We sell trailers and implements to smallholders and horse yards that keep an ATV but no tractor.
They need a trailer, towed by the ATV, that picks up, carries and sets down one round bale.

1. Bale: up to 1.2 m across, 1.2 m long and 500 kg. Bales stand on a flat end in the field. The trailer collects them from there and sets them down the same way.
2. One person does the whole job, with no push or pull by hand above 150 N on firm, level ground.
3. It hitches to a 50 mm ball (ISO 1103), its centre about 300 mm above the ground. If the trailer overturns, it must not roll the ATV with it.
4. The ATV has a 12 V battery. The trailer may draw at most 15 A from it.
5. It works on rough pasture. With a 150 mm stone under one wheel, every wheel must still carry load. Keep 150 mm of clearance under the frame on level ground.
6. It uses the wheel that our customers already keep as a spare: 22 x 11-8 tyre, four studs on a 100 mm circle.
7. In travel, no more than 3.0 m long and 2.0 m wide. Unladen mass under 260 kg.
8. No permanent set at 1.5 times the weight of the heaviest bale, in travel or while loading.
9. It stands outdoors all year, in rain, mud and frost. Upkeep is a grease gun and ordinary spanners.
10. 150 a year. This is a mid-priced product: cost matters, but not ahead of a sound working life.

We are a general farm-machinery fabricator. We have machining, welding, sheet, plate and tube work in house. Outside we use foundries, forges, plastics moulders, hydraulics and electrical suppliers, platers, painters and galvanisers.

---

**What a standing bale asks**

A 500 kg bale weighs 4,905 N. It stands on end with its centre 600 mm up, and one person can't lean it over. The trailer has to get an edge under it, lay it down, carry it and reverse all that. The strength case is 1.5 times the weight.

**Carrying it over the wheels**

The obvious layout is a fork behind the wheels. With 559 mm tyres at the centres I need, the bale's middle would be about 1.19 m behind the axle centre. With the ball 2.0 m ahead, that lifts the ATV's hitch by 4,905 x 1.19 / 2.0 = 2.9 kN. I reject it.

Instead a cradle lays the bale over, lengthwise, between the wheels. The bale's middle then lies within 10 mm of the axle centre, so the bale hardly changes the load on the ball.

**Two hinges, because one fails either way**

- Hinged only at its rear end, the cradle has the bale's middle 576 mm ahead of the hinge. Starting it takes 4,905 x 0.576 = 2,830 Nm, or 2.3 kN at the front tube, and it balances only at 44 degrees.
- Hinged only near the axle, it starts easily. But its rear end is 520 mm behind a pivot 373 mm high, and strikes the ground before 50 degrees.

So I use both. Two links turn about M16 bolts 86 mm behind the axle centre and carry the cradle on two more bolts at the rear. Links and cradle tip together to 45 degrees, where the links' feet lie on the ground. The cradle then turns a further 46.5 degrees about the rear bolts. At 91.5 degrees the toothed base plate lies 12 mm above the ground, ready to slide under a bale.

Just before the feet land, the bale's middle is 466 mm behind the axle and lifts the ball by 1.1 kN. The drawbar and coupling must take that.

**Starting the tip, and hauling back**

At the start the bale is 92 mm ahead of the link bolts and 629 mm above them, so it balances at about 8 degrees. Lifting it at 738 mm takes 4,905 x 92 / 738 = 611 N. A bought 700 N gas spring beside the drawbar does this over 135 mm, or about 10 degrees. From there the bale's weight does the work against the rope. On a slack rope it would fall, so a slack-rope switch must stop the winch paying out, and the winch is ordered with its freewheel pinned in gear. The switch must trip at a light pull, since only the driver's push keeps the rope taut as the cradle starts upright.

Hauling back is hardest from upright: 3,010 Nm on a rope lever of 1.0 m is 3.0 kN, and the cradle adds to it. I estimate 3.4 kN, to be tested. A bought 12 V winch pulls 15.6 kN on its first layer. It draws about 1,100 / 12 = 92 A, so it can't run from the ATV. The trailer carries its own 45 Ah battery, and a 10 A charger keeps the lead under 15 A.

The rope passes under a grooved roller. Its last pull is therefore mostly downward, which shuts the gas spring.

**Gripping a soft bale without power**

Each side has a tubular hoop joined by two 10 mm S355 lever plates to an inner tube under the bale. Empty, the arms fall open, with 1,392 mm clear between the hoop tops. The bale's weight presses the inner tubes down and swings the hoops in, through up to 16 degrees. Powered arms would do the same with two more drives.

An inner tube of 42.4 x 3.2 mm spans 750 mm. At 1.5 times load it sees 3,680 x 0.75 / 8 = 345 Nm, or 96 MPa against 355. Toothed plates stop the bale sliding, and a bought ratchet strap joins the hoops.

**A latch that shuts itself**

With the cradle down, the gas spring pushes up on it, so in travel I want more than the winch's brake to hold it. A 15 mm square striker with a bevelled tip springs over a ledge on the cradle. It covers the ledge by 29 mm, and clears it by 10 mm when drawn. The spring reaches about 190 N. Through a lever with arms of 72 and 400 mm that is 34 N at the hand, before friction.

**Four wheels on two rocking beams**

One wheel a side is simpler, but a 150 mm stone then rolls the chassis by 150 / 1,460, or 5.9 degrees. Two fixed axles would lift a wheel clear. I put two wheels on a beam that rocks about its middle, which halves the roll. Each beam rocks 16.8 degrees either way, so with wheels 614 mm apart they can differ by 178 mm in height.

The pivots run in acetal bushes. The tyres carry most just before the links' feet land, when the ball's pull adds to the weight: 1.5 x (7.2 + 1.1) / 2 = 6.2 kN a side. The outer bush then carries 13 kN, or 10 MPa. Grease between the bushes keeps dirt out.

**A hitch that turns right round**

A 42.4 mm drawtube turns freely in two bushes under the drawbar, so an overturned trailer leaves the ATV upright. Slinging it below the drawbar also puts the ball's centre at 290 mm.

**Frame and manufacture**

The drawbar and cross member are 60 x 60 x 4 mm tube, the side rails and diagonals 50 x 50 x 3, all S355. The diagonals meet the drawbar 733 mm behind the ball. There 1.5 times the 1.1 kN uplift gives about 80 MPa.

At 150 a year, moulds and press tools don't pay, so the shapes follow general processes:

- **Tube:** sawn and drilled in jigs, with vents and drains for the zinc bath.
- **Plates:** laser cut in a few thicknesses.
- **Cradle rails and links:** folded from 4 mm plate, the rails in S355MC and the links in S235, with inside radii of one thickness. A 2 mm floor boxes each rail against twist.
- **Hoops:** bent to a single radius.
- **Shafts, spindles and roller:** turned.
- **Finish:** chassis, cradle, links and arms are hot-dip galvanised. The axle units are powder coated, with their bush seats masked.

Each pivot bolt that must be tight while its piece turns clamps a steel sleeve. The M16 sleeve, 25 x 4 mm, yields at 94 kN against a preload of about 75.

Wheels, hubs, coupling, winch, battery, charger, gas spring, strap and fasteners are bought.

**Order of assembly**

Weld and coat the frames. Press in the bushes, bolt the pivots under the chassis, then add beams, hubs and hitch. Slide the latch's lever into its guide on the side rail. Build the latch's bracket on the bench with its striker nailed back, and bolt it to the drawbar. Fit the gas spring, roller, links, cradle and arms, then the wheels. Winch, battery and covers come last.

**Check against the brief**

1. Bale: met on geometry. The cradle tips 91.5 degrees, with the base plate 12 mm off the ground. Backing it under a full bale is to be tested.
2. 150 N by hand: missed. With a slack rope and an empty cradle the latch would need about 180 N on a 318 mm lever. The lever is 400 mm long, still clear of the front tyre: 180 x 318 / 400 = 143 N. That is within 5% of the limit and rests on an estimate, so it must be measured. Until then the driver must wind the rope taut first. Pushing the cradle upright is estimated at 130 N empty and 60 N loaded, to be tested with the slack-rope switch's pull on top. There is no jockey wheel, and the empty trailer's weight lies about 0.26 m ahead of the axle centre. Lifting the nose onto the ball therefore takes 2,280 x 0.26 / 2.0, or about 300 N. The drawbar must get a jockey wheel that comes up clear of the 150 mm in travel.
3. Hitch: met. 50 mm ball, centre at 290 mm, 360 degree swivel.
4. Current: met, with a 10 A charger.
5. Ground: met for the stone, with 178 mm between wheels, and for clearance when empty, with 175 mm at the gas spring's guide. Under a full bale the tyres may squash by 25 mm at most, which is to be measured.
6. Wheels: met. 22 x 11-8 tyres, four studs on a 100 mm circle. With a full bale each carries about 732 / 4 = 183 kg, and the tyre's load rating must be checked against that.
7. Size and mass: met as drawn. 2.72 x 1.74 m, 232 kg. That leaves 28 kg for the jockey wheel, damper and stronger stop, to be weighed.
8. 1.5 times load: missed at the upright stop, which can't hold a bale that hangs from it. The inner tubes, at 96 MPa, and the drawbar, at 80, hold by estimate. So do the pivot shafts: 6.2 kN x 230 mm on a 42.4 mm bar gives 190 MPa against the 335 of S355 this thick. The S235 links aren't shown, and must be worked out with their feet on the ground and off it. The cradle rails reach about 290 MPa at weld ends in travel and 272 while loading. S235 would take a small local set there, so they are folded from S355MC, whose 355 MPa covers both.
9. Weather: to be tested. Cover and lid shed rain, but neither is sealed. Upkeep takes a grease gun and spanners, save for three M6 cap screws at the charger and lead clip, which must become hexagon screws.
10. Price: not costed. Working life: not shown. A full bale puts 290 / 1.5 = 193 MPa on the rails' weld ends, where stronger steel doesn't help against fatigue, so their life on rough pasture must be worked out.

Trade-offs I accept, save where something must change:

- There is no limit switch. Winding on to a stall loads the roller's bearings to three times their static rating. It can also part the 5 mm rope, so a switch must stop the winch winding in once the cradle lies on its rest and the rope is taut. Stopped any sooner, the gas spring still bears on the striker.
- Three degrees nose down, a full bale needs a last lift of about 110 N. On sunk tyres the second push can reach 240 N.
- Wound in empty from upright, the cradle passes its balance point and falls back undamped. A damper that acts only on the way down must slow it; its force is to be worked out. The base plate has no skids.
- The upright stop holds the empty cradle, not a strapped bale hanging from it. Over a hollow that bale could drop, so the stop must be sized for 1.5 x 3,010 Nm and about 400 for the cradle, or 4.9 kNm. The links' feet must stand on the ground first: without them a bale hanging 1.06 m behind the axle lifts the ball by 4,905 x 1.06 / 2.0 = 2.6 kN.
- Upright, the rope bends over the cross tube near its eye.
- The strap must be tightened only against a bale, and a tag on its ratchet says so. Above about 3 kN it bends arms that are on their stops.

Five things are still to be designed: where the jockey wheel folds away, where the slack-rope switch and the winding-in switch sit and what pull trips each, the damper's force, and the section of the upright stop. The model that follows has none of the five, and all of them hold up its release. So do the open sums on the links and the rails' fatigue, and the tyres' rating.

design.py (build123d, millimetres) builds the pieces and their assembly, and ends with product, the parts list, where each made piece names the folder of its shop programs. Its other words: bodies: what moves as one, the first standing still; joins: how the copies of a body hold; joints: a tree, each at 0 in the pose drawn; stops: copies that meet at the end of a range; followers: pushed along until they touch; rolls: how it runs on the floor; springs: their two ends; cables: drawn only; order: each copy with the way it comes from, and how far; show: about six seconds of the product at work; stands: false if it is held, hung or bolted down; mounted: what a wall, door or bench holds; along: threaded on before the wire is fixed; beside: lies by the product; carries: the load of its use; yearly: how many are made in a year; spec: the ratings, loads, sizes and flows of such a product. Part 1 of 3:

FILE: design.py
"""Round-bale transporter for an ATV: a gripping cradle, pushed up by a gas spring and winched down, on two walking axles."""
from math import asin, cos, degrees, radians, sin, sqrt, tan

from build123d import *


def turned(x, y, angle):
    """The point (x, y), turned about the origin."""
    a = radians(angle)
    return x * cos(a) - y * sin(a), x * sin(a) + y * cos(a)


# Sheet and plate. Every bend has an inside radius of one thickness.
SHEET, FOLD, BRACKET, PLATE, HEAVY = 2, 4, 5, 6, 8
SLIP = 0.4  # play of a cut hole round a tube that is welded in
VENT = 16  # vents for the zinc bath
M10_HOLE, M12_HOLE, M12_PIVOT, M16_HOLE = 11, 13, 12.5, 16.5
TAP_D, TAP_PITCH = 10, 1.5
# Each pivot bolt is tightened on a sleeve of precision tube (diameter, wall) that bears its preload
M12_SLEEVE, M16_SLEEVE, M12_BORE, M12_EYE = (20, 3.5), (25, 4), 20.5, 20.8
FORK_PLAY = 0.6  # a sleeve is so much shorter than its fork, for zinc and saw; the bolt closes it

# Wheels and walking axles. y is measured from the middle of the trailer.
TYRE_D, TYRE_W, TYRE_WIDEST, RIM_D, RIM_LIP, RIM_W = 559, 276, 147, 203, 114, 244
AXLE_Z, WHEEL_X = TYRE_D / 2, 307
WHEEL_Y = 730
STUD_PCD, DISC, INSET = 100, 4, 20  # four studs, 4 x 100 wheel face
STUD_THREAD, CONE_D, CONE_H, WHEEL_NUT = (12, 1.5), 14, 4.3, (19, 12)  # wheel nuts in 60 degree seats
HUB_Y, SPINDLE_D, SPINDLE_L, SPINDLE_END = WHEEL_Y - 60, 25, 70, 34  # for two 6205 bearings
SPINDLE_FILLET = 1  # the largest that a 6205 clears
STUB, STUB_R, STUB_TAIL, STUB_COLLAR, STUB_COLLAR_L = 35, 3, 30, 32, 4
BEAM_W, BEAM_H, BEAM_L, BEAM_Y = 40, 70, 670, 550
TAIL_HOLE, SHAFT_HOLE = 30.5, 50  # the stubs and the shaft are welded through both walls
SHAFT_HEAD, WELD_ROOM, SHAFT_FILLET = SHAFT_HOLE - SLIP, 7, 0.8  # its head holds the thrust washer off that weld
FLANGE_W, FLANGE_L, FLANGE_Y, FLANGE_BOLT_X, FLANGE_BOLT_YS = 136, 224, 391, 50, (345, 484)
PIPE, PIPE_WALL = 42.4, 3.2
SLEEVE_D, SLEEVE_WALL, SEAT_D, SEAT_L, BUSH_L, BUSH_LIP = 55, 4, 48, 32, 30, 3
# A bush is pressed in on a straight knurl, whose crests keep it tight in frost; a thrust washer shuts it in
BUSH_D, BUSH_BORE, BUSH_LEAD, BUSH_KNURL = SEAT_D + 0.1, PIPE + 0.7, (0.7, 2), 22
THRUST_D, THRUST_BORE, THRUST_T, END_PLAY, COLLAR_D = 60, 44, 5, 1, 53
HOUSING_L, HEAD_Y = 240, BEAM_Y - BEAM_W / 2 - WELD_ROOM
HOUSING_Y = HEAD_Y - THRUST_T - BUSH_LIP - HOUSING_L
SHAFT_Y, SHAFT_END = HOUSING_Y - BUSH_LIP - THRUST_T - END_PLAY, 32  # the shoulder for the cap washer
SHAFT_L, JOURNAL_L = BEAM_Y + BEAM_W / 2 + 5 - SHAFT_Y, HEAD_Y - SHAFT_Y
SHAFT_THREAD, SPINDLE_THREAD = (16, 2), (20, 1.5)
PEG_D, PEG_X, WING_DROP, ROCK_Y = 25, 95, 40, FLANGE_Y + FLANGE_L / 2  # two pegs land on the wings of the rock plate
PEG_L = BEAM_Y + BEAM_W / 2 - ROCK_Y + 4
ROCK = degrees(asin((WING_DROP - PEG_D / 2) / PEG_X))

# Chassis. x is measured from the cross member.
BAR, WALL, BAR_R, SIDE, SIDE_WALL, SIDE_R = 60, 4, 6, 50, 3, 5
CHASSIS_Z = AXLE_Z + SLEEVE_D / 2 + HEAVY + BRACKET
BAR_Z, BAR_TOP, SIDE_TOP = CHASSIS_Z + BAR / 2, CHASSIS_Z + BAR, CHASSIS_Z + SIDE
NOSE_X, CROSS_Y, SIDE_Y, CORNER_X = 1776, 470, 385, 927
DIAGONAL_L = (SIDE_Y - BAR / 2) * sqrt(2)
GROMMET_HOLE, GROMMET_XS = 28, (1170, 1691)  # the charging lead may be drawn through these
DRAIN_D, DRAIN_AT, CROSS_DRAIN_Y = 12, 75, 250  # drains under the drawbar and the cross member
SIDE_DRAIN_X = 50  # the side rails drain through the axle plates and flanges
NOSE_VENT_D, NOSE_VENT_X, NOSE_VENT_Z = 10, 1772, 334
CRUSH_D, CRUSH_WALL, CRUSH_HOLE = 21.3, 3.2, 21.5  # for the latch bracket's bolts; their welds are dressed flush
RAIL_Y, PLATE_GAP = 357, 106
REST_W, REST_T = 40, 12  # the cradle's rest on the drawbar

# Hitch
HITCH_Z, SLEEVE_X, SLEEVE_L = CHASSIS_Z - SLEEVE_D / 2, 1680, 158
DRAWTUBE_X, DRAWTUBE_L = 1668, 264  # plugged at the rear
COUPLING_X = SLEEVE_X + SLEEVE_L + BUSH_LIP + THRUST_T + END_PLAY
COUPLING_BOLTS, COUPLING_GRIP, BALL_AT = (28, 66), 52, 168
BALL_D, COUPLING_BORE = 50, 43  # ISO 1103 ball, 43 mm drawtube
HANDLE_PIN, HANDLE_LIFT = (BALL_AT - 54, 16), 40

# Links: they turn about LINK on the chassis and carry the cradle at HINGE.
LINK_X, LINK_Z, HINGE_X, HINGE_Z = -86, 373, -570, 403
# Just past upright: the bale lands before the rails meet the foot ribs, the gripper's bolts clear the ground and the arms stay open
TIP, RISE, LINK_SLOPE = 45, 46.5, 2
LINK_W, LINK_H, LINK_DROP, LINK_NOSE, LINK_EAR, FOOT_L, FOOT_CLEAR = 90, 70, 30, 30, 24, 82, 1
LINK_TAPER = 6  # deeper at the stop bar
UP_STOP, UP_STOP_GAP = 74, 1  # the links' noses reach over the cross member, and hold the cradle's rear down
LINK_EYE = turned(HINGE_X - LINK_X, HINGE_Z - LINK_Z, LINK_SLOPE)
FOOT_ANGLE = TIP - LINK_SLOPE  # the foot lies flat on the ground when tipped
FOOT_AT = (LINK_Z - FOOT_CLEAR - LINK_DROP * cos(radians(FOOT_ANGLE))) / sin(radians(FOOT_ANGLE))
BOSS_D, BOSS_WALL, STOP_D = 32, 3, 28
RIB_T, RIB_L, RIB_TOE, RIB_CLEAR = 10, 200, 80, 3  # along the link's web, along its foot, and round the cradle's boss
STOP_AT = turned(-48, -LINK_DROP - STOP_D / 2, FOOT_ANGLE)

# Cradle, measured from HINGE
RAIL_W, RAIL_TOP, RAIL_REAR, RAIL_STEP, RAIL_WAIST, RAIL_ROUND = 80, 67, -30, 945, 4, 42
RAIL_EAR = 23  # 90 deep, the most that the gooseneck punch clears
SADDLE_DEPTH, SADDLE_PLAY = 4, 1  # a saddle in each flange rests on the link's boss
RAIL_FOOT = LINK_Z + BOSS_D / 2 - SADDLE_DEPTH - HINGE_Z
RAIL_HOLE, RAIL_HOLES = 40, (278, 428, 578, 728, 1004, 1154)
CROSS_D, CROSS_WALL, CROSS_X = 60.3, 3.6, 1232
CROSS_Z = BAR_TOP + REST_T + CROSS_D / 2 - HINGE_Z
# A floor, welded to both flanges, boxes each rail and leads the twist of its arm into the cross tube
FLOOR_START, FLOOR_END, FLOOR_Z = 72, CROSS_X - RAIL_ROUND, RAIL_WAIST + 4
REAR_Z, REAR_W, REAR_BOLTS = 33, 56, ((-281, 70), (-144, 27), (144, 27), (281, 70))
GRIP_X, GRIP_Z, GRIP_BOLTS, TEETH, TOOTH_PITCH = 574, 44, (-200, 0, 200), 9, 45
ROPE_LUG, ROPE_LUG_ANGLE, THIMBLE_D, THIMBLE_W = 80, 45, 34, 10

# Kick-off: a gas spring beside the drawbar lifts the cross tube until a full bale is past the links' bolts
STRUT_D, STRUT_ROD, STRUT_L, STRUT_STROKE, STRUT_FORCE, STRUT_THREAD = 22, 10, 193, 140, 700, (8, 1.25)
KICK, STRUT_SHUT = STRUT_STROKE - 5, 8  # its travel, and the rod that stands out when the cradle is down
STRUT_GUIDE, STRUT_DISC = (28, 2.5), 40  # the guide takes the side load
STRUT_X, STRUT_Y = HINGE_X + CROSS_X - 10, -(BAR + STRUT_GUIDE[0]) / 2
STRUT_Z = BAR_TOP + REST_T - HEAVY - STRUT_L - STRUT_SHUT

# Arms, drawn closed: from the pivot, outward and up
ARM_X, ARM_Y, ARM_Z, ARM_L, ARM_SWING = -65, 403, 500, 750, 16
HOOP_START, HOOP_LEGS, HOOP_R, HOOP_VENT = 35, (218, 201, 357), 90, 10
HOOP_ANGLE, HOOP_KINK = 56, 21
INNER_AT, INNER_L = (-229, -94), 784
LEVER_T, SLOT_DROP, SLOT_END, NECK_R = 10, 73, 22, 15  # the lever plates sink into slots in the rails
LUG_GAP = LEVER_T + 2
RAIL_FACE, RAIL_BACK = RAIL_Y + RAIL_W / 2 - ARM_Y, HINGE_Z + RAIL_TOP - ARM_Z  # the rail's outer top corner
HOOP_TOP_ANGLE = HOOP_ANGLE + 2 * HOOP_KINK
HOOP_CORNERS = [sum((Vector(turned(leg, 0, HOOP_ANGLE + k * HOOP_KINK)) for k, leg in enumerate(HOOP_LEGS[:n])), Vector())
                for n in (1, 2, 3)]

# Latch, drawn pulled back, measured from its upright bolt
LATCH_X, LATCH_Y, LATCH_SWING = 776, -177, 28
LATCH_FLOOR, LATCH_H, LATCH_R, LATCH_REAR, LATCH_BOSS = CHASSIS_Z + 6, 96, 27, -40, 40
LATCH_BOSS_L = LATCH_H - 2
LATCH_WEB, LATCH_BOLTS = -BAR / 2 - LATCH_Y, (62, 130)  # bolted to the drawbar
LEVER_L, LEVER_W, LEVER_ANGLE, LEVER_Z, FORK_GAP = 400, 50, 21, SIDE_TOP + 1, 24
STRIKER, STRIKER_R, STRIKER_L, STRIKER_TIP, STRIKER_Y, STRIKER_PLAY = 15, 1, 295, -74, 72, 1
LEDGE_GAP = 3  # under the striker when the cradle is down
STRIKER_Z = LEVER_Z + PLATE + FORK_GAP / 2
NOSE_AT, NOSE_R, ROLL_PIN_D, ROLL_PIN_L = (32, STRIKER_Y), 14, 8, 50
ROLL_PIN_X = NOSE_AT[0] + NOSE_R + ROLL_PIN_D / 2
SPRING_D, SPRING_WIRE, SPRING_FREE, SPRING_L, SPRING_COILS = 28, 3, 200, 117, 20
SPRING_X = ROLL_PIN_X + ROLL_PIN_D / 2 + 3
# The roll pin is driven at PUNCH_X, with the spring slack; a nail in the striker's tail then holds it back for fitting
PUNCH_X, PUNCH_HOLE, NAIL_X, NAIL_HOLE = -24, 14, SPRING_X + SPRING_L + BRACKET + 6, 6
NOSE_SHUT = turned(*NOSE_AT, LATCH_SWING)
STROKE = ROLL_PIN_X - NOSE_SHUT[0] - sqrt((NOSE_R + ROLL_PIN_D / 2) ** 2 - (NOSE_SHUT[1] - STRIKER_Y) ** 2)

# Roller, winch and cover
ROLLER_X, ROLLER_Z, ROLLER_D, ROLLER_W, GROOVE_D = 780, 438, 60, 45, 44
BEARING_BORE, BEARING_D, BEARING_W, SPACER_D, SPACER_BORE, ROLLER_BORE = 10, 30, 9, 16, 11, 25  # 6200, sealed
SHIM_D, SHIM_T = 16, 1  # two a side set the roller between its cheeks, and touch the inner rings only
ROLLER_GAP, AXLE_BOLT_THREAD = ROLLER_W + 4 * SHIM_T + FORK_PLAY, 26  # ISO 4014: both bearings sit on the plain shank
WINCH_X, WINCH_Z, WINCH_AXIS, WINCH_HOLES, DRUM_D, ROPE_D = 1062, BAR_TOP + PLATE, 62, (76, 124), 65, 5
COVER_X, COVER_L, COVER_H, COVER_Y, COVER_SIDE, COVER_SLOPE = 995, 248, 205, 249, 96, 54
COVER_BOLTS, COVER_BOLT_Z, RIVETS, RIVET_Y, RIVET_HOLE = (36, 177), 22, (22, 137), 48, 4.2
COVER_SLOT = 26
TAB_T = 10  # one diameter of thread for the cover's bolts
SERIAL_T = 1

# Battery box
BOX_X, BOX_Y, BOX_L, BOX_W, BOX_H, STUD_SPAN, STUD_L = 818, 210, 182, 298, 120, 270, 235
STUD_HOLES = [(0, -STUD_SPAN / 2), (0, STUD_SPAN / 2)]
LID_L, LID_W, LID_H = 204, 338, 90
BATTERY, POCKET = (175, 207, 175), (45, 20)  # 12 V 45 Ah in an EN 50342-2 LB1 case
POSTS, POST_Y, POST_H, POST_HOLE = (-67.5, 67.5), -83, 5, 24  # the lid's holes clear the terminals by more than the battery's play
POST_TOP = BATTERY[2] - POCKET[1] + POST_H
STRAP_W, STRAP_DROP = 60, 20  # the strap's legs locate the battery across, the box's walls lengthwise
BOX_GROMMET, BOX_GROMMET_AT = 25, (-122, 85)
LID_ARCH = 50  # an arch about that grommet keeps the lid's edge off the battery leads
KNOB_D, KNOB_H = 40, 22
BATTERY_TOP = CHASSIS_Z + SHEET + BATTERY[2]
STRAP_FOOT = BATTERY_TOP - STRAP_DROP + FOLD
LID_TOP = STRAP_FOOT + KNOB_H + SHEET
LEAD_END = (1420, 274, 306)
FUSE, FUSE_AT = (42, 24, 21), 36  # the main fuse sits on the plus post
LEAD_FUSE_D, LEAD_FUSE_L = 11, 55  # two holders in the charging lead's plus core
# The charger limits the lead to 10 A and passes nothing back, so the winch draws on its own battery
CHARGER, CHARGER_AT, CHARGER_EAR, CHARGER_HOLES = (46, 64, 26), (-90, 88), 3, ((0, -40), (0, 40))
CLIP_AT, CLIP_R, CLIP_HOLE, CLIP_T = (-80, 160), 8.8, 15, 2.2  # the charging lead's P-clip, on the winch plate

# Ratchet strap, supplied loose. A tag on its ratchet, not drawn, says: tighten only against a bale
WEB_W, WEB_T, HOOK_D, COIL_R, TAIL_L = 50, 2, 9, 72, 295
TAIL_AT, COIL_AT = (-1268, 513), (-1138, 940)

UP = (Align.CENTER, Align.CENTER, Align.MIN)
DOWN = (Align.CENTER, Align.CENTER, Align.MAX)
CUT = Mode.SUBTRACT


# ---- Shared features

def outline(*corners):
    """A polygon; a third number rounds that corner."""
    with BuildSketch() as shape:
        Polygon(*[c[:2] for c in corners], align=None)
        for x, y, *radius in corners:
            if radius:
                fillet(shape.vertices().sort_by_distance((x, y, 0))[0], radius[0])
    return shape.sketch


def both_sides(*corners):
    """The corners, then their mirror images about the y axis."""
    return [*corners, *[(-c[0], *c[1:]) for c in reversed(corners) if c[0]]]


def holes(d, *places):
    with Locations(*places):
        Circle(d / 2, mode=CUT)


def beyond(root, t, angle):
    """The plane of the flange that follows a bend. root: x along the bend, y outward, z into the sheet."""
    return root * Pos(0, 0, 2 * t) * Rot(angle, 0, 0) * Pos(0, 0, -2 * t)


def flange(root, t, angle, face):
    """Bends a flange up from an edge of the part that is being built. face: its flat, from y = 0."""
    foot = face.edges().group_by(Axis.Y)[0][0]
    with BuildSketch(root * Pos(foot.center().X, 0, t / 2) * Rot(90, 0, 0)) as section:
        Rectangle(foot.length, t)
    revolve(section.sketch, Axis((0, 0, 2 * t), (1, 0, 0)).located(root), angle)
    extrude(beyond(root, t, angle) * face, t, dir=Plane(beyond(root, t, angle)).z_dir)


def edge(x, y, heading):
    """The root of a flange at (x, y) that leaves the flat along that heading."""
    return Pos(x, y) * Rot(0, 0, heading - 90)


def setback(t, angle):
    return 2 * t * tan(radians(angle / 2))


def box_tube(w, h, wall, r, length, start=(0, 0), end=(0, 0)):
    """Hollow section along x from 0; start and end are the (mitre, bevel) of its cuts."""
    with BuildPart() as tube:
        with BuildSketch(Plane.YZ.offset(-h)):
            RectangleRounded(w, h, r)
            RectangleRounded(w - 2 * wall, h - 2 * wall, r - wall, mode=CUT)
        extrude(amount=length + 2 * h)
        for x, (mitre, bevel), keep in ((0, start, Keep.TOP), (length, end, Keep.BOTTOM)):
            split(bisect_by=Plane((x, 0, 0), z_dir=(1, -tan(radians(mitre)), -tan(radians(bevel)))), keep=keep)
    return tube.part


def ring(d, bore, length):
    """A tube, bar or washer along z from 0."""
    with BuildPart() as part:
        with BuildSketch():
            Circle(d / 2)
            if bore:
                Circle(bore / 2, mode=CUT)
        extrude(amount=length)
    return part.part


def pipe(d, wall, length):
    return ring(d, d - 2 * wall, length)


def revolved(*corners):
    """A round piece about z, from the corners (radius, z) of its half section."""
    with BuildPart() as part:
        with BuildSketch(Plane.XZ):
            add(outline(*corners))
        revolve(axis=Axis.Z)
    return part.part


def drill(d, depth, at, along):
    with Locations(Plane(at, z_dir=along)):
        Cylinder(d / 2, depth, align=UP, mode=CUT)


def threaded_end(d, pitch, z, length):
    """The corners of a thread with its relief and lead-in, from a shoulder at z."""
    root = d / 2 - 0.75 * pitch
    return [(root, z), (root, z + 2 * pitch), (d / 2, z + 2.75 * pitch), (d / 2, z + length - 0.75 * pitch),
            (root, z + length), (0, z + length)]


# ---- Chassis

DRAWBAR_L, SIDE_L, NOSE_CUT = NOSE_X - BAR / 2, CORNER_X - BAR / 2, (0, -45)
CROSS_CUTS, SIDE_CUTS, DIAGONAL_CUTS = ((0, 45), NOSE_CUT), ((0, 0), (-22.5, 0)), ((22.5, 0), (-45, 0))
DRAWBAR_HOLES = [*[(GROMMET_HOLE, 2 * WALL, (x - BAR / 2, 0, BAR / 2), (0, 0, -1)) for x in GROMMET_XS],
                 *[(CRUSH_HOLE, BAR, (LATCH_X + x - BAR / 2, -BAR / 2, 0), (0, 1, 0)) for x in LATCH_BOLTS],
                 (DRAIN_D, 2 * WALL, (DRAIN_AT, 0, -BAR / 2), (0, 0, 1)),
                 (NOSE_VENT_D, BAR, (NOSE_VENT_X - BAR / 2, -BAR / 2, NOSE_VENT_Z - BAR_Z), (0, 1, 0))]
CROSS_HOLES = [(VENT, 2 * WALL, (CROSS_Y + y, 0, -BAR / 2), (0, 0, 1)) for y in (-CROSS_DRAIN_Y, CROSS_DRAIN_Y)]
SIDE_HOLES = [(VENT, 3 * SIDE_WALL, (SIDE_L - 13, -SIDE / 2, 0), (0, 1, 0)),
              (DRAIN_D, SIDE, (SIDE_DRAIN_X - BAR / 2, 0, SIDE / 2), (0, 0, -1))]
DIAGONAL_HOLES = [(VENT, 3 * SIDE_WALL, (x, -SIDE / 2, 0), (0, 1, 0)) for x in (9, DIAGONAL_L + 3)]


def drilled(blank, bores):
    with BuildPart() as part:
        add(blank)
        for bore in bores:
            drill(*bore)
    return part.part


def make_drawbar():
    return drilled(box_tube(BAR, BAR, WALL, BAR_R, DRAWBAR_L, end=NOSE_CUT), DRAWBAR_HOLES)


def make_crush_tube():
    return pipe(CRUSH_D, CRUSH_WALL, BAR)


def make_cross_member():
    return drilled(box_tube(BAR, BAR, WALL, BAR_R, 2 * CROSS_Y, *CROSS_CUTS), CROSS_HOLES)


def make_side_rail():
    return drilled(box_tube(SIDE, SIDE, SIDE_WALL, SIDE_R, SIDE_L, *SIDE_CUTS), SIDE_HOLES)


def make_diagonal():
    return drilled(box_tube(SIDE, SIDE, SIDE_WALL, SIDE_R, DIAGONAL_L, *DIAGONAL_CUTS), DIAGONAL_HOLES)


def make_gusset():
    with BuildPart() as gusset:
        with BuildSketch():
            add(outline(*both_sides((80, -24, 20), (80, 30, 10), (36, 90, 10))))
            holes(10, (-37, 37), (37, 37))
        extrude(amount=FOLD)
    return gusset.part


def make_nose_plate():
    with BuildPart() as plate:
        with BuildSketch():
            add(outline(*both_sides((29, 41, 4), (29, -54, 4))))
            with Locations((0, -65)):
                Circle(23, mode=CUT)  # sits astride the hitch sleeve
        extrude(amount=FOLD)
    return plate.part


def make_end_cap():
    with BuildPart() as cap:
        with BuildSketch():
            RectangleRounded(BAR - WALL, 78, 4)
            holes(11, (17, 25))  # vent
            with Locations((-8, -39)):
                RectangleRounded(20, 26, 6, mode=CUT)  # drain at the tube's floor
        extrude(amount=FOLD)
    return cap.part


def make_pivot_plate():
    """Drawn from the link's bolt; the notch sits over the cross member."""
    foot, back, front = CHASSIS_Z - LINK_Z, -LINK_X - (BAR + SLIP) / 2, -LINK_X + (BAR + SLIP) / 2
    with BuildPart() as plate:
        with BuildSketch():
            add(outline((-26, 40, 26), (-26, -96, 18), (16, -96, 18), (16, foot), (back, foot), (back, foot + BAR, 5),
                        (front, foot + BAR, 5), (front, foot), (162, foot), (162, 40, 38)))
            holes(M16_HOLE, (0, 0))
            holes(STOP_D + SLIP, STOP_AT)
        extrude(amount=HEAVY / 2, both=True)
    return plate.part

STOP_L = PLATE_GAP + 2 * HEAVY


def make_stop_bar():
    return ring(STOP_D, 0, STOP_L)


def axle_plate(t):
    with BuildPart() as plate:
        with BuildSketch():
            RectangleRounded(FLANGE_W, FLANGE_L, 10)
            holes(M12_HOLE, *[(x, y - FLANGE_Y) for x in (-FLANGE_BOLT_X, FLANGE_BOLT_X) for y in FLANGE_BOLT_YS])
            holes(VENT, *[(x, SIDE_Y - FLANGE_Y) for x in (-SIDE_DRAIN_X, SIDE_DRAIN_X)])
        extrude(amount=t)
    return plate.part


def make_axle_plate():
    return axle_plate(BRACKET)


def sleeve(length):
    """A tube with a bored seat for a bush at each end."""
    seat, bore, depth = SEAT_D / 2, SLEEVE_D / 2 - SLEEVE_WALL, SEAT_L
    return revolved((seat, 0), (SLEEVE_D / 2, 0), (SLEEVE_D / 2, length), (seat, length), (seat, length - depth),
                    (bore, length - depth - 1), (bore, depth + 1), (seat, depth))


def make_hitch_sleeve():
    return sleeve(SLEEVE_L)


def make_cradle_rest():
    with BuildPart() as rest:
        Box(REST_W, REST_W, REST_T)
    return rest.part


STRUT_GUIDE_L = BAR_TOP - STRUT_Z
STRUT_DRAIN = (10, STRUT_GUIDE[0], (0, -STRUT_GUIDE[0] / 2, 10), (0, 1, 0))

def make_strut_guide():
    return drilled(pipe(*STRUT_GUIDE, STRUT_GUIDE_L), [STRUT_DRAIN])


def make_strut_disc():  # tapped; one is the guide's floor, one the pad under the cross tube
    return ring(STRUT_DISC, STRUT_THREAD[0], HEAVY)


def make_lever_guide():
    """A bridge over the latch lever, whose two ends stop it. Drawn from the latch bolt's x."""
    reach = SIDE_Y + HEAVY / 2 + LATCH_Y
    rear, front = [side * (reach * tan(radians(a)) + LEVER_W / 2 / cos(radians(a)))
                   for side, a in ((-1, LEVER_ANGLE), (1, LATCH_SWING - LEVER_ANGLE))]
    with BuildPart() as guide:
        with BuildSketch():
            add(outline((rear - 22, 0), (rear, 0), (rear, PLATE + 2), (front, PLATE + 2), (front, 0), (86, 0), (86, 3),
                        (54, 20, 20), (rear - 22, 20, 8)))
        extrude(amount=HEAVY / 2, both=True)
    return guide.part


def make_roller_cheek():
    axle = ROLLER_Z - BAR_TOP
    with BuildPart() as cheek:
        with BuildSketch():
            add(outline(*both_sides((34, 0), (34, 20), (24, axle + 25, 22))))
            holes(10.5, (0, axle))
        extrude(amount=FOLD / 2, both=True)
    return cheek.part


def make_winch_plate():
    with BuildPart() as plate:
        with BuildSketch():
            add(outline((58, -80, 10), (58, 80, 10), (-58, 80), (-58, 175, 10), (-118, 175, 10), (-118, 36, 10), (-58, 36), (-58, -80, 10)))
            holes(6.6, (CLIP_AT[0] - CLIP_HOLE, CLIP_AT[1]), *[Vector(CHARGER_AT) + at for at in CHARGER_HOLES])
            holes(9, *GridLocations(*WINCH_HOLES, 2, 2).local_locations)
        extrude(amount=PLATE)
    return plate.part


def make_cover_tab():  # two M10 threads
    with BuildPart() as tab:
        with BuildSketch():
            add(outline((COVER_BOLTS[0] - 16, 0), (COVER_BOLTS[1] + 16, 0), (COVER_BOLTS[1] + 16, 40, 8), (COVER_BOLTS[0] - 16, 40, 8)))
            holes(TAP_D, *[(x, COVER_BOLT_Z) for x in COVER_BOLTS])
        extrude(amount=TAB_T / 2, both=True)
    return tab.part


def make_battery_bearer():  # two M10 threads
    with BuildPart() as bearer:
        with BuildSketch():
            RectangleRounded(90, 2 * (SIDE_Y - BOX_Y) + 44, 8)
            holes(TAP_D, *STUD_HOLES)
        extrude(amount=HEAVY)
    return bearer.part


# ---- Walking axles and hitch

NIPPLE_PITCH, NIPPLE_HOLE = 1, (TAP_D, 2 * SLEEVE_WALL, (0, SLEEVE_D / 2, HOUSING_L / 2), (0, -1, 0))
DRAWTUBE_HOLES = [(M12_HOLE, PIPE, (-PIPE / 2 * x, -PIPE / 2 * y, COUPLING_X - DRAWTUBE_X + at), (x, y, 0))
                  for at, (x, y) in zip(COUPLING_BOLTS, ((0, 1), (1, 0)))]
BEAM_HOLES = [(d, BEAM_W, (BEAM_L / 2 + x, 0, BEAM_W / 2), (0, 0, -1))
              for x, d in ((-WHEEL_X, TAIL_HOLE), (-PEG_X, PEG_D), (0, SHAFT_HOLE), (PEG_X, PEG_D), (WHEEL_X, TAIL_HOLE))]
STUB_L = HUB_Y - STUB_COLLAR_L - BEAM_Y - BEAM_W / 2
STUB_TAIL_L = BEAM_W + 5


def make_axle_flange():
    return axle_plate(HEAVY)


def make_pivot_housing():
    return drilled(sleeve(HOUSING_L), [NIPPLE_HOLE])


def make_rock_plate():
    top, tip = SLEEVE_D / 2 + HEAVY, PEG_X + PEG_D / 2
    with BuildPart() as plate:
        with BuildSketch():
            add(outline(*both_sides((45, top, 8), (65, -WING_DROP, 10), (tip, -WING_DROP, 4), (tip, -68, 10), (45, -98, 20))))
            holes(SLEEVE_D + SLIP, (0, 0))
        extrude(amount=HEAVY)
    return plate.part


SHAFT_PROFILE = [(SHAFT_HEAD / 2, -JOURNAL_L), (PIPE / 2, -JOURNAL_L, SHAFT_FILLET), (PIPE / 2, -1), (PIPE / 2 - 1, 0)]


def make_pivot_shaft():
    return revolved((0, -SHAFT_L), (SHAFT_HEAD / 2, -SHAFT_L), *SHAFT_PROFILE, *threaded_end(*SHAFT_THREAD, 0, SHAFT_END))


def make_beam():
    return drilled(box_tube(BEAM_H, BEAM_W, WALL, BAR_R, BEAM_L), BEAM_HOLES)


def make_stop_peg():
    return ring(PEG_D, 0, PEG_L)


SEAT_AT = STUB_L + STUB_COLLAR_L
SPINDLE_R, SPINDLE_TOP = SPINDLE_D / 2 - 0.01, SEAT_AT + SPINDLE_L - 4  # the bearings slide on, and the nut clamps them
SPINDLE_PROFILE = [(STUB_COLLAR / 2, STUB_L), (STUB_COLLAR / 2, SEAT_AT), (SPINDLE_R, SEAT_AT, SPINDLE_FILLET),
                   (SPINDLE_R, SPINDLE_TOP - 0.5), (SPINDLE_R - 0.5, SPINDLE_TOP)]


def make_stub_axle():
    with BuildPart() as stub:
        with BuildSketch():
            RectangleRounded(STUB, STUB, STUB_R)
        extrude(amount=STUB_L)
        add(revolved((0, STUB_L), *SPINDLE_PROFILE, *threaded_end(*SPINDLE_THREAD, SPINDLE_TOP, SPINDLE_END)))
        add(revolved((0, 0), (STUB_TAIL / 2, 0), (STUB_TAIL / 2, 1 - STUB_TAIL_L), (STUB_TAIL / 2 - 1, -STUB_TAIL_L), (0, -STUB_TAIL_L)))
    return stub.part


def make_bush():
    """The flange stands on z = 0."""
    return revolved((BUSH_BORE / 2, BUSH_LIP), (SLEEVE_D / 2, BUSH_LIP), (SLEEVE_D / 2, 0), (BUSH_D / 2, 0),
                    (BUSH_D / 2, BUSH_LEAD[1] - BUSH_L), (BUSH_D / 2 - BUSH_LEAD[0], -BUSH_L), (BUSH_BORE / 2, -BUSH_L))


def make_thrust_washer():
    return ring(THRUST_D, THRUST_BORE, THRUST_T)


def make_cap_washer():
    return ring(THRUST_D, M16_HOLE, THRUST_T)


def make_drawtube_collar():
    return ring(COLLAR_D, PIPE + SLIP, THRUST_T)


def make_drawtube():
    return drilled(pipe(PIPE, WALL, DRAWTUBE_L), DRAWTUBE_HOLES)


# ---- Links and cradle

def make_link():
    """Drawn from its chassis bolt, with the web level and its underside on z = 0."""
    half, rear, top = LINK_W / 2 - 2 * FOLD, LINK_EYE[0] - LINK_EAR, LINK_H - 2 * FOLD
    ankle, axis = setback(FOLD, FOOT_ANGLE) - FOOT_AT, LINK_DROP - 2 * FOLD
    notch = ARM_X - ARM_L / 2 - LINK_X - 3  # room for the arm's lever plate
    reach, lip = turned(UP_STOP, BAR_TOP + UP_STOP_GAP - LINK_Z, LINK_SLOPE)
    with BuildSketch() as side:
        add(outline((rear, 0), (LINK_NOSE, 0), (LINK_NOSE, top + LINK_TAPER, 30), (notch + 13, top), (notch + 13, top - 24, 8),
                    (notch - 13, top - 24, 8), (notch - 13, top), (rear, top, LINK_EAR)))
        add(outline((0, 10), (LINK_NOSE, 10), (reach - 22, axis + lip - 1), (reach, axis + lip), (reach, axis + lip + 15, 6), (0, 56)))
        holes(BOSS_D, (0, axis))
        holes(M16_HOLE, (LINK_EYE[0], LINK_EYE[1] + axis))
    with BuildPart() as link:
        with BuildSketch():
            add(outline((ankle, -half), (LINK_NOSE, -half), (LINK_NOSE, half), (ankle, half)))
        extrude(amount=FOLD)
        flange(edge(0, half, 90), FOLD, 90, side.sketch)
        mirror(about=Plane.XZ)
        flange(edge(ankle, 0, 180), FOLD, FOOT_ANGLE, outline(*both_sides((half, 0), (LINK_W / 2, 8), (LINK_W / 2, FOOT_L, 14))))
    return link.part


ANKLE_X = setback(FOLD, FOOT_ANGLE) / 2 - FOOT_AT


def make_foot_rib():
    """Drawn from the corner between the link's web and its foot, which it braces. The top of the upright rail lands on its toe."""
    eye = (LINK_EYE[0] - ANKLE_X, LINK_EYE[1] + LINK_DROP - FOLD)
    landing = [tuple(Vector(eye) + turned(RAIL_REAR, RAIL_TOP + z, RISE + LINK_SLOPE))[:2] for z in (-10, 5)]
    with BuildPart() as rib:
        with BuildSketch():
            add(outline((4, 0), (RIB_L, 0), (RIB_L, 4), eye, *landing, *[turned(-x, 0, -FOOT_ANGLE) for x in (RIB_TOE, 4)]))
            holes(BOSS_D + 2 * RIB_CLEAR, eye)
        extrude(amount=RIB_T / 2, both=True)
    return rib.part


LINK_BOSS_L, LINK_SLEEVE_L, HINGE_SLEEVE_L = PLATE_GAP - 2, PLATE_GAP - FORK_PLAY, LINK_W - 2 * FOLD - FORK_PLAY
LUG_SLEEVE_L, LATCH_SLEEVE_L = LUG_GAP - FORK_PLAY, LATCH_H - FORK_PLAY


def make_link_boss():
    return pipe(BOSS_D, BOSS_WALL, LINK_BOSS_L)


def make_cradle_boss():
    return pipe(BOSS_D, BOSS_WALL, RAIL_W)


def make_link_sleeve():
    return pipe(*M16_SLEEVE, LINK_SLEEVE_L)


def make_hinge_sleeve():
    return pipe(*M16_SLEEVE, HINGE_SLEEVE_L)


def cradle_rail(inward):  # its steel is the cold-forming grade, S355MC
    """Drawn from the hinge; inward is the side, +1 or -1 along y, that faces the bale."""
    front, under = CROSS_X + RAIL_ROUND, RAIL_TOP - 2 * FOLD
    with BuildPart() as rail:
        with BuildSketch(Plane.YZ.offset(RAIL_REAR)):
            add(outline(*both_sides((RAIL_W / 2, under - 1), (RAIL_W / 2, RAIL_TOP, 2 * FOLD))))
            add(outline(*both_sides((RAIL_W / 2 - FOLD, under - 1), (RAIL_W / 2 - FOLD, RAIL_TOP - FOLD, FOLD))), mode=CUT)
        extrude(amount=front - RAIL_REAR)
        for x in RAIL_HOLES:
            drill(RAIL_HOLE, FOLD, (x, 0, RAIL_TOP), (0, 0, -1))
        for side in (inward, -inward):
            with BuildSketch(Plane.XZ.offset(-side * (RAIL_W - FOLD) / 2)):
                add(outline((RAIL_REAR, under - 1), (RAIL_REAR, -RAIL_EAR, RAIL_EAR), (30, -RAIL_EAR), (70, RAIL_FOOT), (RAIL_STEP, RAIL_FOOT, 8),
                            (RAIL_STEP + 8, RAIL_WAIST, 8), (CROSS_X, RAIL_WAIST), (front, CROSS_Z), (front, under - 1)))
                with Locations((CROSS_X, CROSS_Z)):
                    Circle(RAIL_ROUND)
                    with Locations((0, RAIL_ROUND)):
                        Rectangle(RAIL_ROUND, 2 * (CROSS_Z + RAIL_ROUND - under + 1), mode=CUT)
                holes(BOSS_D + SLIP, (0, 0))
                holes(BOSS_D + SADDLE_PLAY, (LINK_X - HINGE_X, LINK_Z - HINGE_Z - SADDLE_PLAY / 2))
                if side == inward:
                    holes(CROSS_D + SLIP, (CROSS_X, CROSS_Z))
                    holes(M10_HOLE, *[(GRIP_X + x, GRIP_Z) for x in GRIP_BOLTS])
                else:
                    with Locations((CROSS_X, CROSS_Z)), PolarLocations(19, 4):  # vents of the cross tube
                        add(outline((4, -7, 2), (4, 7, 2), (-8, 0, 2)), mode=CUT)
            extrude(amount=FOLD / 2, both=True)
        slot_y = inward * (RAIL_Y - ARM_Y + SLOT_END + RAIL_W / 2)
        with Locations(*[(ARM_X + s * ARM_L / 2 - HINGE_X, slot_y, ARM_Z - SLOT_DROP - HINGE_Z) for s in (-1, 1)]):
            Box(LUG_GAP, RAIL_W, RAIL_W, align=UP, mode=CUT)
    return rail.part


def make_right_cradle_rail():
    return cradle_rail(1)


def make_left_cradle_rail():
    return cradle_rail(-1)


def make_rail_floor():
    """Drawn from the hinge; the notches, toward the bale, let a spanner reach the side gripper's nuts."""
    half = RAIL_W / 2 - FOLD
    with BuildPart() as floor:
        with BuildSketch():
            add(outline((FLOOR_START, -half), (FLOOR_END, -half), (FLOOR_END, half), (FLOOR_START, half)))
            with Locations(*[(GRIP_X + x, half) for x in GRIP_BOLTS]):
                RectangleRounded(90, 56, 12, mode=CUT)
        extrude(amount=SHEET / 2, both=True)
    return floor.part


CROSS_L, REAR_HALF = 2 * (RAIL_Y + RAIL_W / 2 - FOLD), RAIL_Y - RAIL_W / 2


def make_cross_tube():
    return pipe(CROSS_D, CROSS_WALL, CROSS_L)


def make_rear_member():  # its steel is the cold-forming grade, S355MC
    """Drawn on its back: y is up from the flange's underside, z forward."""
    with BuildPart() as member:
        with BuildSketch():
            with BuildLine():
                Polyline((0, 2 * PLATE), (REAR_HALF, 2 * PLATE), (REAR_HALF, 87))
                ThreePointArc((REAR_HALF, 87), (306, 101), (286, 93))
                RadiusArc((286, 93), (0, 23), 620)  # follows the bale
                mirror(about=Plane.YZ)
            make_face()
            holes(M12_HOLE, *REAR_BOLTS)
        extrude(amount=PLATE)
        flange(edge(0, 2 * PLATE, -90), PLATE, 90, outline(*both_sides((REAR_HALF, 0), (REAR_HALF, REAR_W - 2 * PLATE))))
    return member.part


def make_base_gripper():
    with BuildPart() as gripper:
        with BuildSketch():
            add(outline(*both_sides((300, 6, 8), (300, 82, 12), (272, 86), (188, 120, 2), (136, 38, 12), (63, 92, 2), (0, 20, 12))))
            holes(M12_HOLE, *REAR_BOLTS)
        extrude(amount=PLATE)
    return gripper.part


def make_side_gripper():
    teeth = [corner for k in range(TEETH // 2, 0, -1)
             for corner in ((k * TOOTH_PITCH, 50, 2), ((k - 0.5) * TOOTH_PITCH, 21, 12))]
    with BuildPart() as gripper:
        with BuildSketch():
            add(outline(*both_sides((GRIP_BOLTS[2] + 20, -16, 14), (GRIP_BOLTS[2] + 20, 12, 14), *teeth, (0, 50, 2))))
            holes(M10_HOLE, *[(x, 0) for x in GRIP_BOLTS])
        extrude(amount=PLATE / 2, both=True)
    return gripper.part


def make_arm_lug():
    with BuildPart() as lug:
        with BuildSketch():
            add(outline((-76, RAIL_BACK), (RAIL_FACE, RAIL_BACK, 7), (RAIL_FACE, -62), (-2, -62), (40, 50, 20), (-76, RAIL_BACK + 4)))
            holes(M12_PIVOT, (0, 0))
        extrude(amount=PLATE / 2, both=True)
    return lug.part


def make_rope_lug():
    with BuildPart() as lug:
        with BuildSketch():
            add(outline((16, -31), (ROPE_LUG + 18, -17, 17), (ROPE_LUG + 18, 17, 17), (16, 31)))
            holes(CROSS_D, (0, 0))
            holes(M12_HOLE, (ROPE_LUG, 0))
        extrude(amount=PLATE / 2, both=True)
    return lug.part


def make_catch_plate():
    """Drawn from the cross tube. Its ramp pushes the striker aside, which then springs over the ledge."""
    ledge = STRIKER_Z - STRIKER / 2 - LEDGE_GAP - HINGE_Z - CROSS_Z
    with BuildPart() as plate:
        with BuildSketch():
            add(outline((-41, 0, 20), (-41, -160, 22), (12, -160, 22), (30, ledge - 8), (30, ledge, 2), (-4, ledge), (-4, 0), (-33, 8)))
            holes(CROSS_D, (0, 0))
            holes(28, (-9, -77), (-9, -118))
        extrude(amount=HEAVY / 2, both=True)
    return plate.part


# ---- Arms

def hoop_vent(side):
    top, up = HOOP_CORNERS[2], Vector(0, *turned(1, 0, HOOP_TOP_ANGLE))
    out = (up + Vector(side, 0, 0)).normalized()
    centre = Vector(side * (ARM_L / 2 - HOOP_R), top.X, top.Y) - up * HOOP_R
    return HOOP_VENT, 3 * PIPE_WALL, tuple(centre + out * (HOOP_R + PIPE / 2)), tuple(-out)


HOOP_VENTS = [hoop_vent(1), hoop_vent(-1)]


def make_hoop():
    leg = [turned(HOOP_START, 0, HOOP_ANGLE), *[(c.X, c.Y) for c in HOOP_CORNERS]]
    with BuildPart() as hoop:
        with BuildLine() as path:
            FilletPolyline(*[(ARM_L / 2, *c) for c in leg], *[(-ARM_L / 2, *c) for c in reversed(leg)], radius=HOOP_R)
        with BuildSketch(Plane((ARM_L / 2, *leg[0]), x_dir=(1, 0, 0), z_dir=(0, *leg[0]))):
            Circle(PIPE / 2)
            Circle(PIPE / 2 - PIPE_WALL, mode=CUT)
        sweep(path=path.wire())
        for vent in HOOP_VENTS:
            drill(*vent)
    return hoop.part

def make_lever_plate():
    """Its heel stops the closed arm on the floor of the rail's slot, its outer tip the open one."""
    inner, (x, y) = RAIL_FACE - RAIL_W, INNER_AT
    fork = [turned(*c, HOOP_ANGLE) for c in ((140, -26), (140, -PIPE / 2), (HOOP_START, -PIPE / 2),
                                             (HOOP_START, PIPE / 2), (65, PIPE / 2), (65, 27))]
    tip = [turned(*c, ARM_SWING) for c in ((RAIL_FACE, RAIL_BACK + 3), (RAIL_FACE, -74), (RAIL_FACE + 6, -74))]
    neck = (-SLOT_END - 2, RAIL_BACK + 3)
    with BuildPart() as plate:
        with BuildSketch() as flat:
            with BuildLine():
                Polyline((-103, -100), (inner - 2, -SLOT_DROP), (inner + 30, -SLOT_DROP), neck, *tip, *fork)
                RadiusArc(fork[-1], (x + 14, y + 21), 330)
                Polyline((x + 14, y + 21), (x, y), (x + 10, y - 25))
                RadiusArc((x + 10, y - 25), (-103, -100), -380)
            make_face()
            fillet(flat.vertices().sort_by_distance((*neck, 0))[0], NECK_R)
            holes(PIPE, INNER_AT)
            holes(M12_EYE, (0, 0))
        extrude(amount=LEVER_T / 2, both=True)
    return plate.part


def make_inner_tube():
    return pipe(PIPE, PIPE_WALL, INNER_L)


def make_lug_sleeve():
    return pipe(*M12_SLEEVE, LUG_SLEEVE_L)


def make_strap_loop():
    with BuildPart() as loop:
        with BuildSketch():
            add(outline(*both_sides((29, 15, 9), (29, 0), (70, 0), (70, 9, 5), (20, 32, 50))))
        extrude(amount=HEAVY / 2, both=True)
    return loop.part


# ---- Latch

def striker_hole(x, y):
    with Locations((x, y)):
        Rectangle(STRIKER + STRIKER_PLAY, STRIKER + STRIKER_PLAY, mode=CUT)

def make_latch_base():
    """The floor, the web that is bolted to the drawbar, and the seat of the spring."""
    fold, front, height = LATCH_WEB - 2 * BRACKET, SPRING_X + SPRING_L - BRACKET, LATCH_H - BRACKET
    striker = STRIKER_Z - LATCH_FLOOR - BRACKET
    with BuildSketch() as web:
        add(outline((LATCH_REAR, 0), (150, 0), (150, 8), (front, 20), (front, striker + 22), (70, striker + 22), (50, height), (LATCH_REAR, height)))
        holes(M12_HOLE, *[(x, BAR_Z - LATCH_FLOOR - BRACKET) for x in LATCH_BOLTS])
    with BuildSketch() as seat:
        add(outline(*both_sides((22, 0), (22, fold - STRIKER_Y + 22, 10))))
        striker_hole(0, fold - STRIKER_Y)
    with BuildPart() as base:
        with BuildSketch():
            add(outline((LATCH_REAR, fold), (LATCH_REAR, 40), (-LATCH_R + 1, -6), (LATCH_R - 1, -7), (50, 75, 60), (150, fold - 16), (150, fold)))
            Circle(LATCH_R)
            holes(M12_PIVOT, (0, 0))
            holes(PUNCH_HOLE, (PUNCH_X, STRIKER_Y))
        extrude(amount=BRACKET)
        flange(edge(0, fold, 90), BRACKET, 90, web.sketch)
        flange(beyond(edge(0, fold, 90), BRACKET, 90) * edge(front, striker, 0), BRACKET, 90, seat.sketch)
    return base.part


def make_latch_top():
    nut = ROLLER_X - LATCH_X  # the notch clears the roller's nut
    with BuildPart() as top:
        with BuildSketch():
            add(outline((LATCH_REAR, LATCH_WEB), (LATCH_REAR, 98), (-22, 34, 20), (-LATCH_R + 1, -6), (LATCH_R - 1, -6), (48, 95, 30), (48, LATCH_WEB),
                        (nut + 16, LATCH_WEB), (nut + 16, LATCH_WEB - 22, 6), (nut - 16, LATCH_WEB - 22, 6), (nut - 16, LATCH_WEB)))
            Circle(LATCH_R)
            holes(M12_PIVOT, (0, 0))
        extrude(amount=BRACKET)
    return top.part


def make_striker_guide():
    """Drawn from the striker; its top leans back, to lead the cradle in."""
    foot, top, web = LATCH_FLOOR - BRACKET - STRIKER_Z, LATCH_FLOOR + LATCH_H + BRACKET - STRIKER_Z, STRIKER_Y - LATCH_WEB + 2
    with BuildPart() as guide:
        with BuildSketch():
            add(outline((31, foot), (31, 62), (-31, 62), (-31, top, 3), (web, top), (web, foot, 8)))
            striker_hole(0, 0)
        extrude(amount=BRACKET)
        flange(edge(0, 62, 90), BRACKET, 25, outline(*both_sides((31, 0), (31, 28, 10))))
    return guide.part


def fork(lever):
    with BuildPart() as plate:
        with BuildSketch():
            Circle(LATCH_R)
            add(outline((LATCH_R, 0), (LATCH_R, STRIKER_Y), (NOSE_AT[0], STRIKER_Y + NOSE_R), (5, STRIKER_Y + NOSE_R, 12), (-LATCH_R + 1, 7)))
            with Locations(NOSE_AT):
                Circle(NOSE_R)
            if lever:
                with Locations(turned(0, -LEVER_L / 2, -LEVER_ANGLE)):
                    SlotCenterToCenter(LEVER_L, LEVER_W, rotation=90 - LEVER_ANGLE)
            holes(LATCH_BOSS + SLIP, (0, 0))
        extrude(amount=PLATE)
    return plate.part


def make_latch_lever():
    return fork(True)


def make_latch_fork():
    return fork(False)


def make_latch_boss():
    return ring(LATCH_BOSS, M12_BORE, LATCH_BOSS_L)


def make_latch_sleeve():
    return pipe(*M12_SLEEVE, LATCH_SLEEVE_L)


STRIKER_HOLES = [(d, STRIKER, (x - STRIKER_TIP, 0, STRIKER / 2), (0, 0, -1)) for d, x in ((ROLL_PIN_D, ROLL_PIN_X), (NAIL_HOLE, NAIL_X))]


def make_striker():
    with BuildPart() as striker:
        with BuildSketch(Plane.YZ):
            RectangleRounded(STRIKER, STRIKER, STRIKER_R)
        extrude(amount=STRIKER_L)
        split(bisect_by=Plane((STRIKER / 2, 0, 0), z_dir=(1, 0, -1)))  # lead-in
    return drilled(striker.part, STRIKER_HOLES)


def make_latch_spring():
    return pipe(SPRING_D, SPRING_WIRE, SPRING_L)


# ---- Roller, cover and battery box

GROOVE_MOUTH, GROOVE_FLOOR, BEARING_SEAT = 24, 8, BEARING_D - 0.02


def make_roller():
    half = [(ROLLER_BORE / 2, ROLLER_W / 2 - BEARING_W), (BEARING_SEAT / 2, ROLLER_W / 2 - BEARING_W), (BEARING_SEAT / 2, ROLLER_W / 2),
            (ROLLER_D / 2 - 1, ROLLER_W / 2), (ROLLER_D / 2, ROLLER_W / 2 - 1), (ROLLER_D / 2, GROOVE_MOUTH / 2), (GROOVE_D / 2, GROOVE_FLOOR / 2)]
    return revolved(*half, *[(r, -z) for r, z in reversed(half)])


SPACER_L = ROLLER_W - 2 * BEARING_W


def make_roller_spacer():
    return ring(SPACER_D, SPACER_BORE, SPACER_L)


COVER_CORNER = (COVER_SIDE - setback(SHEET, 45), COVER_Y - 2 * SHEET)
COVER_DROP = COVER_H - 2 * SHEET


def make_cover():
    """Drawn upside down from the middle of its rear edge. The corner seams stay open by 0.5."""
    x, y = COVER_CORNER
    ridge = COVER_L - COVER_SLOPE - setback(SHEET, 45)
    ridge_y, front_y = x + y - ridge, COVER_SIDE + COVER_Y - COVER_L - 1.1
    short, long = (ridge - x) * sqrt(2), (COVER_L - COVER_SIDE) * sqrt(2) - 2.8
    slope, front = COVER_SLOPE * sqrt(2) - 2 * setback(SHEET, 45), COVER_H - COVER_SLOPE - setback(SHEET, 45)
    with BuildSketch() as cheek:
        add(outline((2, 0), (short - 3, 0), (short + 5, 3), (long, COVER_SLOPE - 2.5), (long, COVER_DROP), (-0.5, COVER_DROP), (-0.5, 3)))
        with Locations(*[(at, COVER_DROP - COVER_BOLT_Z) for at in COVER_BOLTS]):
            SlotOverall(COVER_SLOT, M10_HOLE, mode=CUT)
        holes(RIVET_HOLE, *[(at, RIVET_Y) for at in RIVETS])
    with BuildPart() as cover:
        with BuildSketch():
            add(outline((0, -y), (x, -y), (ridge, -ridge_y), (ridge, ridge_y), (x, y), (0, y)))
        extrude(amount=SHEET)
        flange(edge(0, y, 90), SHEET, 90, outline((0, 0), (x - 2, 0), (x + 0.5, 3), (x + 0.5, COVER_DROP), (0, COVER_DROP, 50)))
        flange(edge(x, y, 45), SHEET, 90, cheek.sketch)
        mirror(about=Plane.XZ)
        flange(edge(ridge, 0, 0), SHEET, 45, outline(*both_sides((ridge_y - 3, 0), (ridge_y - 3, 5), (front_y, slope - 0.5), (front_y - 2, slope))))
        flange(beyond(edge(ridge, 0, 0), SHEET, 45) * edge(0, slope, 90), SHEET, 45,
               outline(*both_sides((BAR / 2 + 3, front - 13, 5), (BAR / 2 + 3, front), (front_y, front), (front_y, 3), (front_y - 2, 0))))
    return cover.part


def make_serial_plate():
    with BuildPart() as plate:
        with BuildSketch():
            add(outline((RIVETS[0] - 10, -27, 4), (RIVETS[1] + 10, -27, 4), (RIVETS[1] + 10, 27, 4), (RIVETS[0] - 10, 27, 4)))
            holes(RIVET_HOLE, *[(at, 0) for at in RIVETS])
        extrude(amount=SERIAL_T)
    return plate.part


def tray(length, width, height):
    """Four walls folded up from a floor, with a relief at each corner."""
    x, y = length / 2 - 2 * SHEET, width / 2 - 2 * SHEET
    with BuildPart() as part:
        with BuildSketch():
            Rectangle(2 * x, 2 * y)
        extrude(amount=SHEET)
        for heading, out, half in ((0, x, y), (90, y, x), (180, x, y), (270, y, x)):
            wall = outline(*both_sides((half - 2, 0), (half + 1.7, 4), (half + 1.7, height - 2 * SHEET)))
            flange(edge(*turned(out, 0, heading), heading), SHEET, 90, wall)
    return part.part


def make_battery_box():
    with BuildPart() as box:
        add(tray(BOX_L, BOX_W, BOX_H))
        for at in STUD_HOLES:
            drill(M10_HOLE, SHEET, at, (0, 0, 1))
        drill(BOX_GROMMET, SHEET, (BOX_L / 2, *BOX_GROMMET_AT), (-1, 0, 0))
    return box.part


def make_battery_lid():
    """Drawn upside down."""
    with BuildPart() as lid:
        add(tray(LID_L, LID_W, LID_H))
        for at in STUD_HOLES:
            drill(M10_HOLE, SHEET, at, (0, 0, 1))
        for x in POSTS:
            drill(POST_HOLE, SHEET, (x, -POST_Y, 0), (0, 0, 1))
        drill(LID_ARCH, SHEET, (LID_L / 2, -BOX_GROMMET_AT[0], LID_TOP - CHASSIS_Z - BOX_GROMMET_AT[1]), (-1, 0, 0))
    return lid.part


def make_battery_strap():
    """A hat over the battery, drawn upside down."""
    leg, foot = BATTERY[1] / 2 + 1, STUD_SPAN / 2 + 16
    with BuildPart() as strap:
        with BuildSketch(Plane.YZ):
            add(outline(*both_sides((leg + FOLD, 0, 2 * FOLD), (leg + FOLD, STRAP_DROP, FOLD), (foot, STRAP_DROP), (foot, STRAP_DROP + FOLD),
                                    (leg, STRAP_DROP + FOLD, 2 * FOLD), (leg, FOLD, FOLD))))
        extrude(amount=STRAP_W / 2, both=True)
        for at in STUD_HOLES:
            drill(M10_HOLE, STRAP_DROP + FOLD, at, (0, 0, 1))
    return strap.part


# ---- Bought parts

# thread: across flats, head, nut, nut with its nylon ring, washer's bore, outside and thickness
THREADS = {6: (10, 4, 5.2, 7, 6.4, 12, 1.6), 8: (13, 5.3, 6.8, 9.2, 8.4, 16, 1.6), 10: (16, 6.4, 8.4, 11.4, 10.5, 20, 2),
           12: (18, 7.5, 10.8, 14.4, 13, 24, 2.5), 16: (24, 10, 14.8, 19.6, 17, 30, 3), 20: (30, 12.5, 18, 24, 21, 37, 3)}


def hexagon(flats, height):
    with BuildPart() as part:
        with BuildSketch():
            RegularPolygon(flats / 2, 6, major_radius=False)
        extrude(amount=height)
        edge_h = 0.06 * flats
        add(revolved((0, 0), (flats / 2, 0), (0.58 * flats, edge_h), (0.58 * flats, height - edge_h), (flats / 2, height), (0, height)),
            mode=Mode.INTERSECT)
    return part.part


def make_bolt(d, length):
    with BuildPart() as bolt:
        Cylinder(d / 2, length, align=DOWN)
        chamfer(bolt.edges().sort_by(Axis.Z)[0], 0.6)
        add(hexagon(*THREADS[d][:2]))
    return bolt.part


def make_cap_screw(d, length):
    with BuildPart() as screw:
        Cylinder(d / 2, length, align=DOWN)
        chamfer(screw.edges().sort_by(Axis.Z)[0], 0.6)
        Cylinder(THREADS[d][0] / 2, d, align=UP)
        with BuildSketch(Plane.XY.offset(d)):
            RegularPolygon((d - 1) / 2, 6, major_radius=False)
        extrude(amount=-0.55 * d, mode=CUT)
    return screw.part


def make_nut(d, nylon=True):
    flats, _, height, top = THREADS[d][:4]
    with BuildPart() as nut:
        add(hexagon(flats, height))
        if nylon:
            with Locations((0, 0, height)):
                Cone(0.47 * flats, 0.4 * flats, top - height, align=UP)
        Cylinder(d / 2, top, align=UP, mode=CUT)
    return nut.part
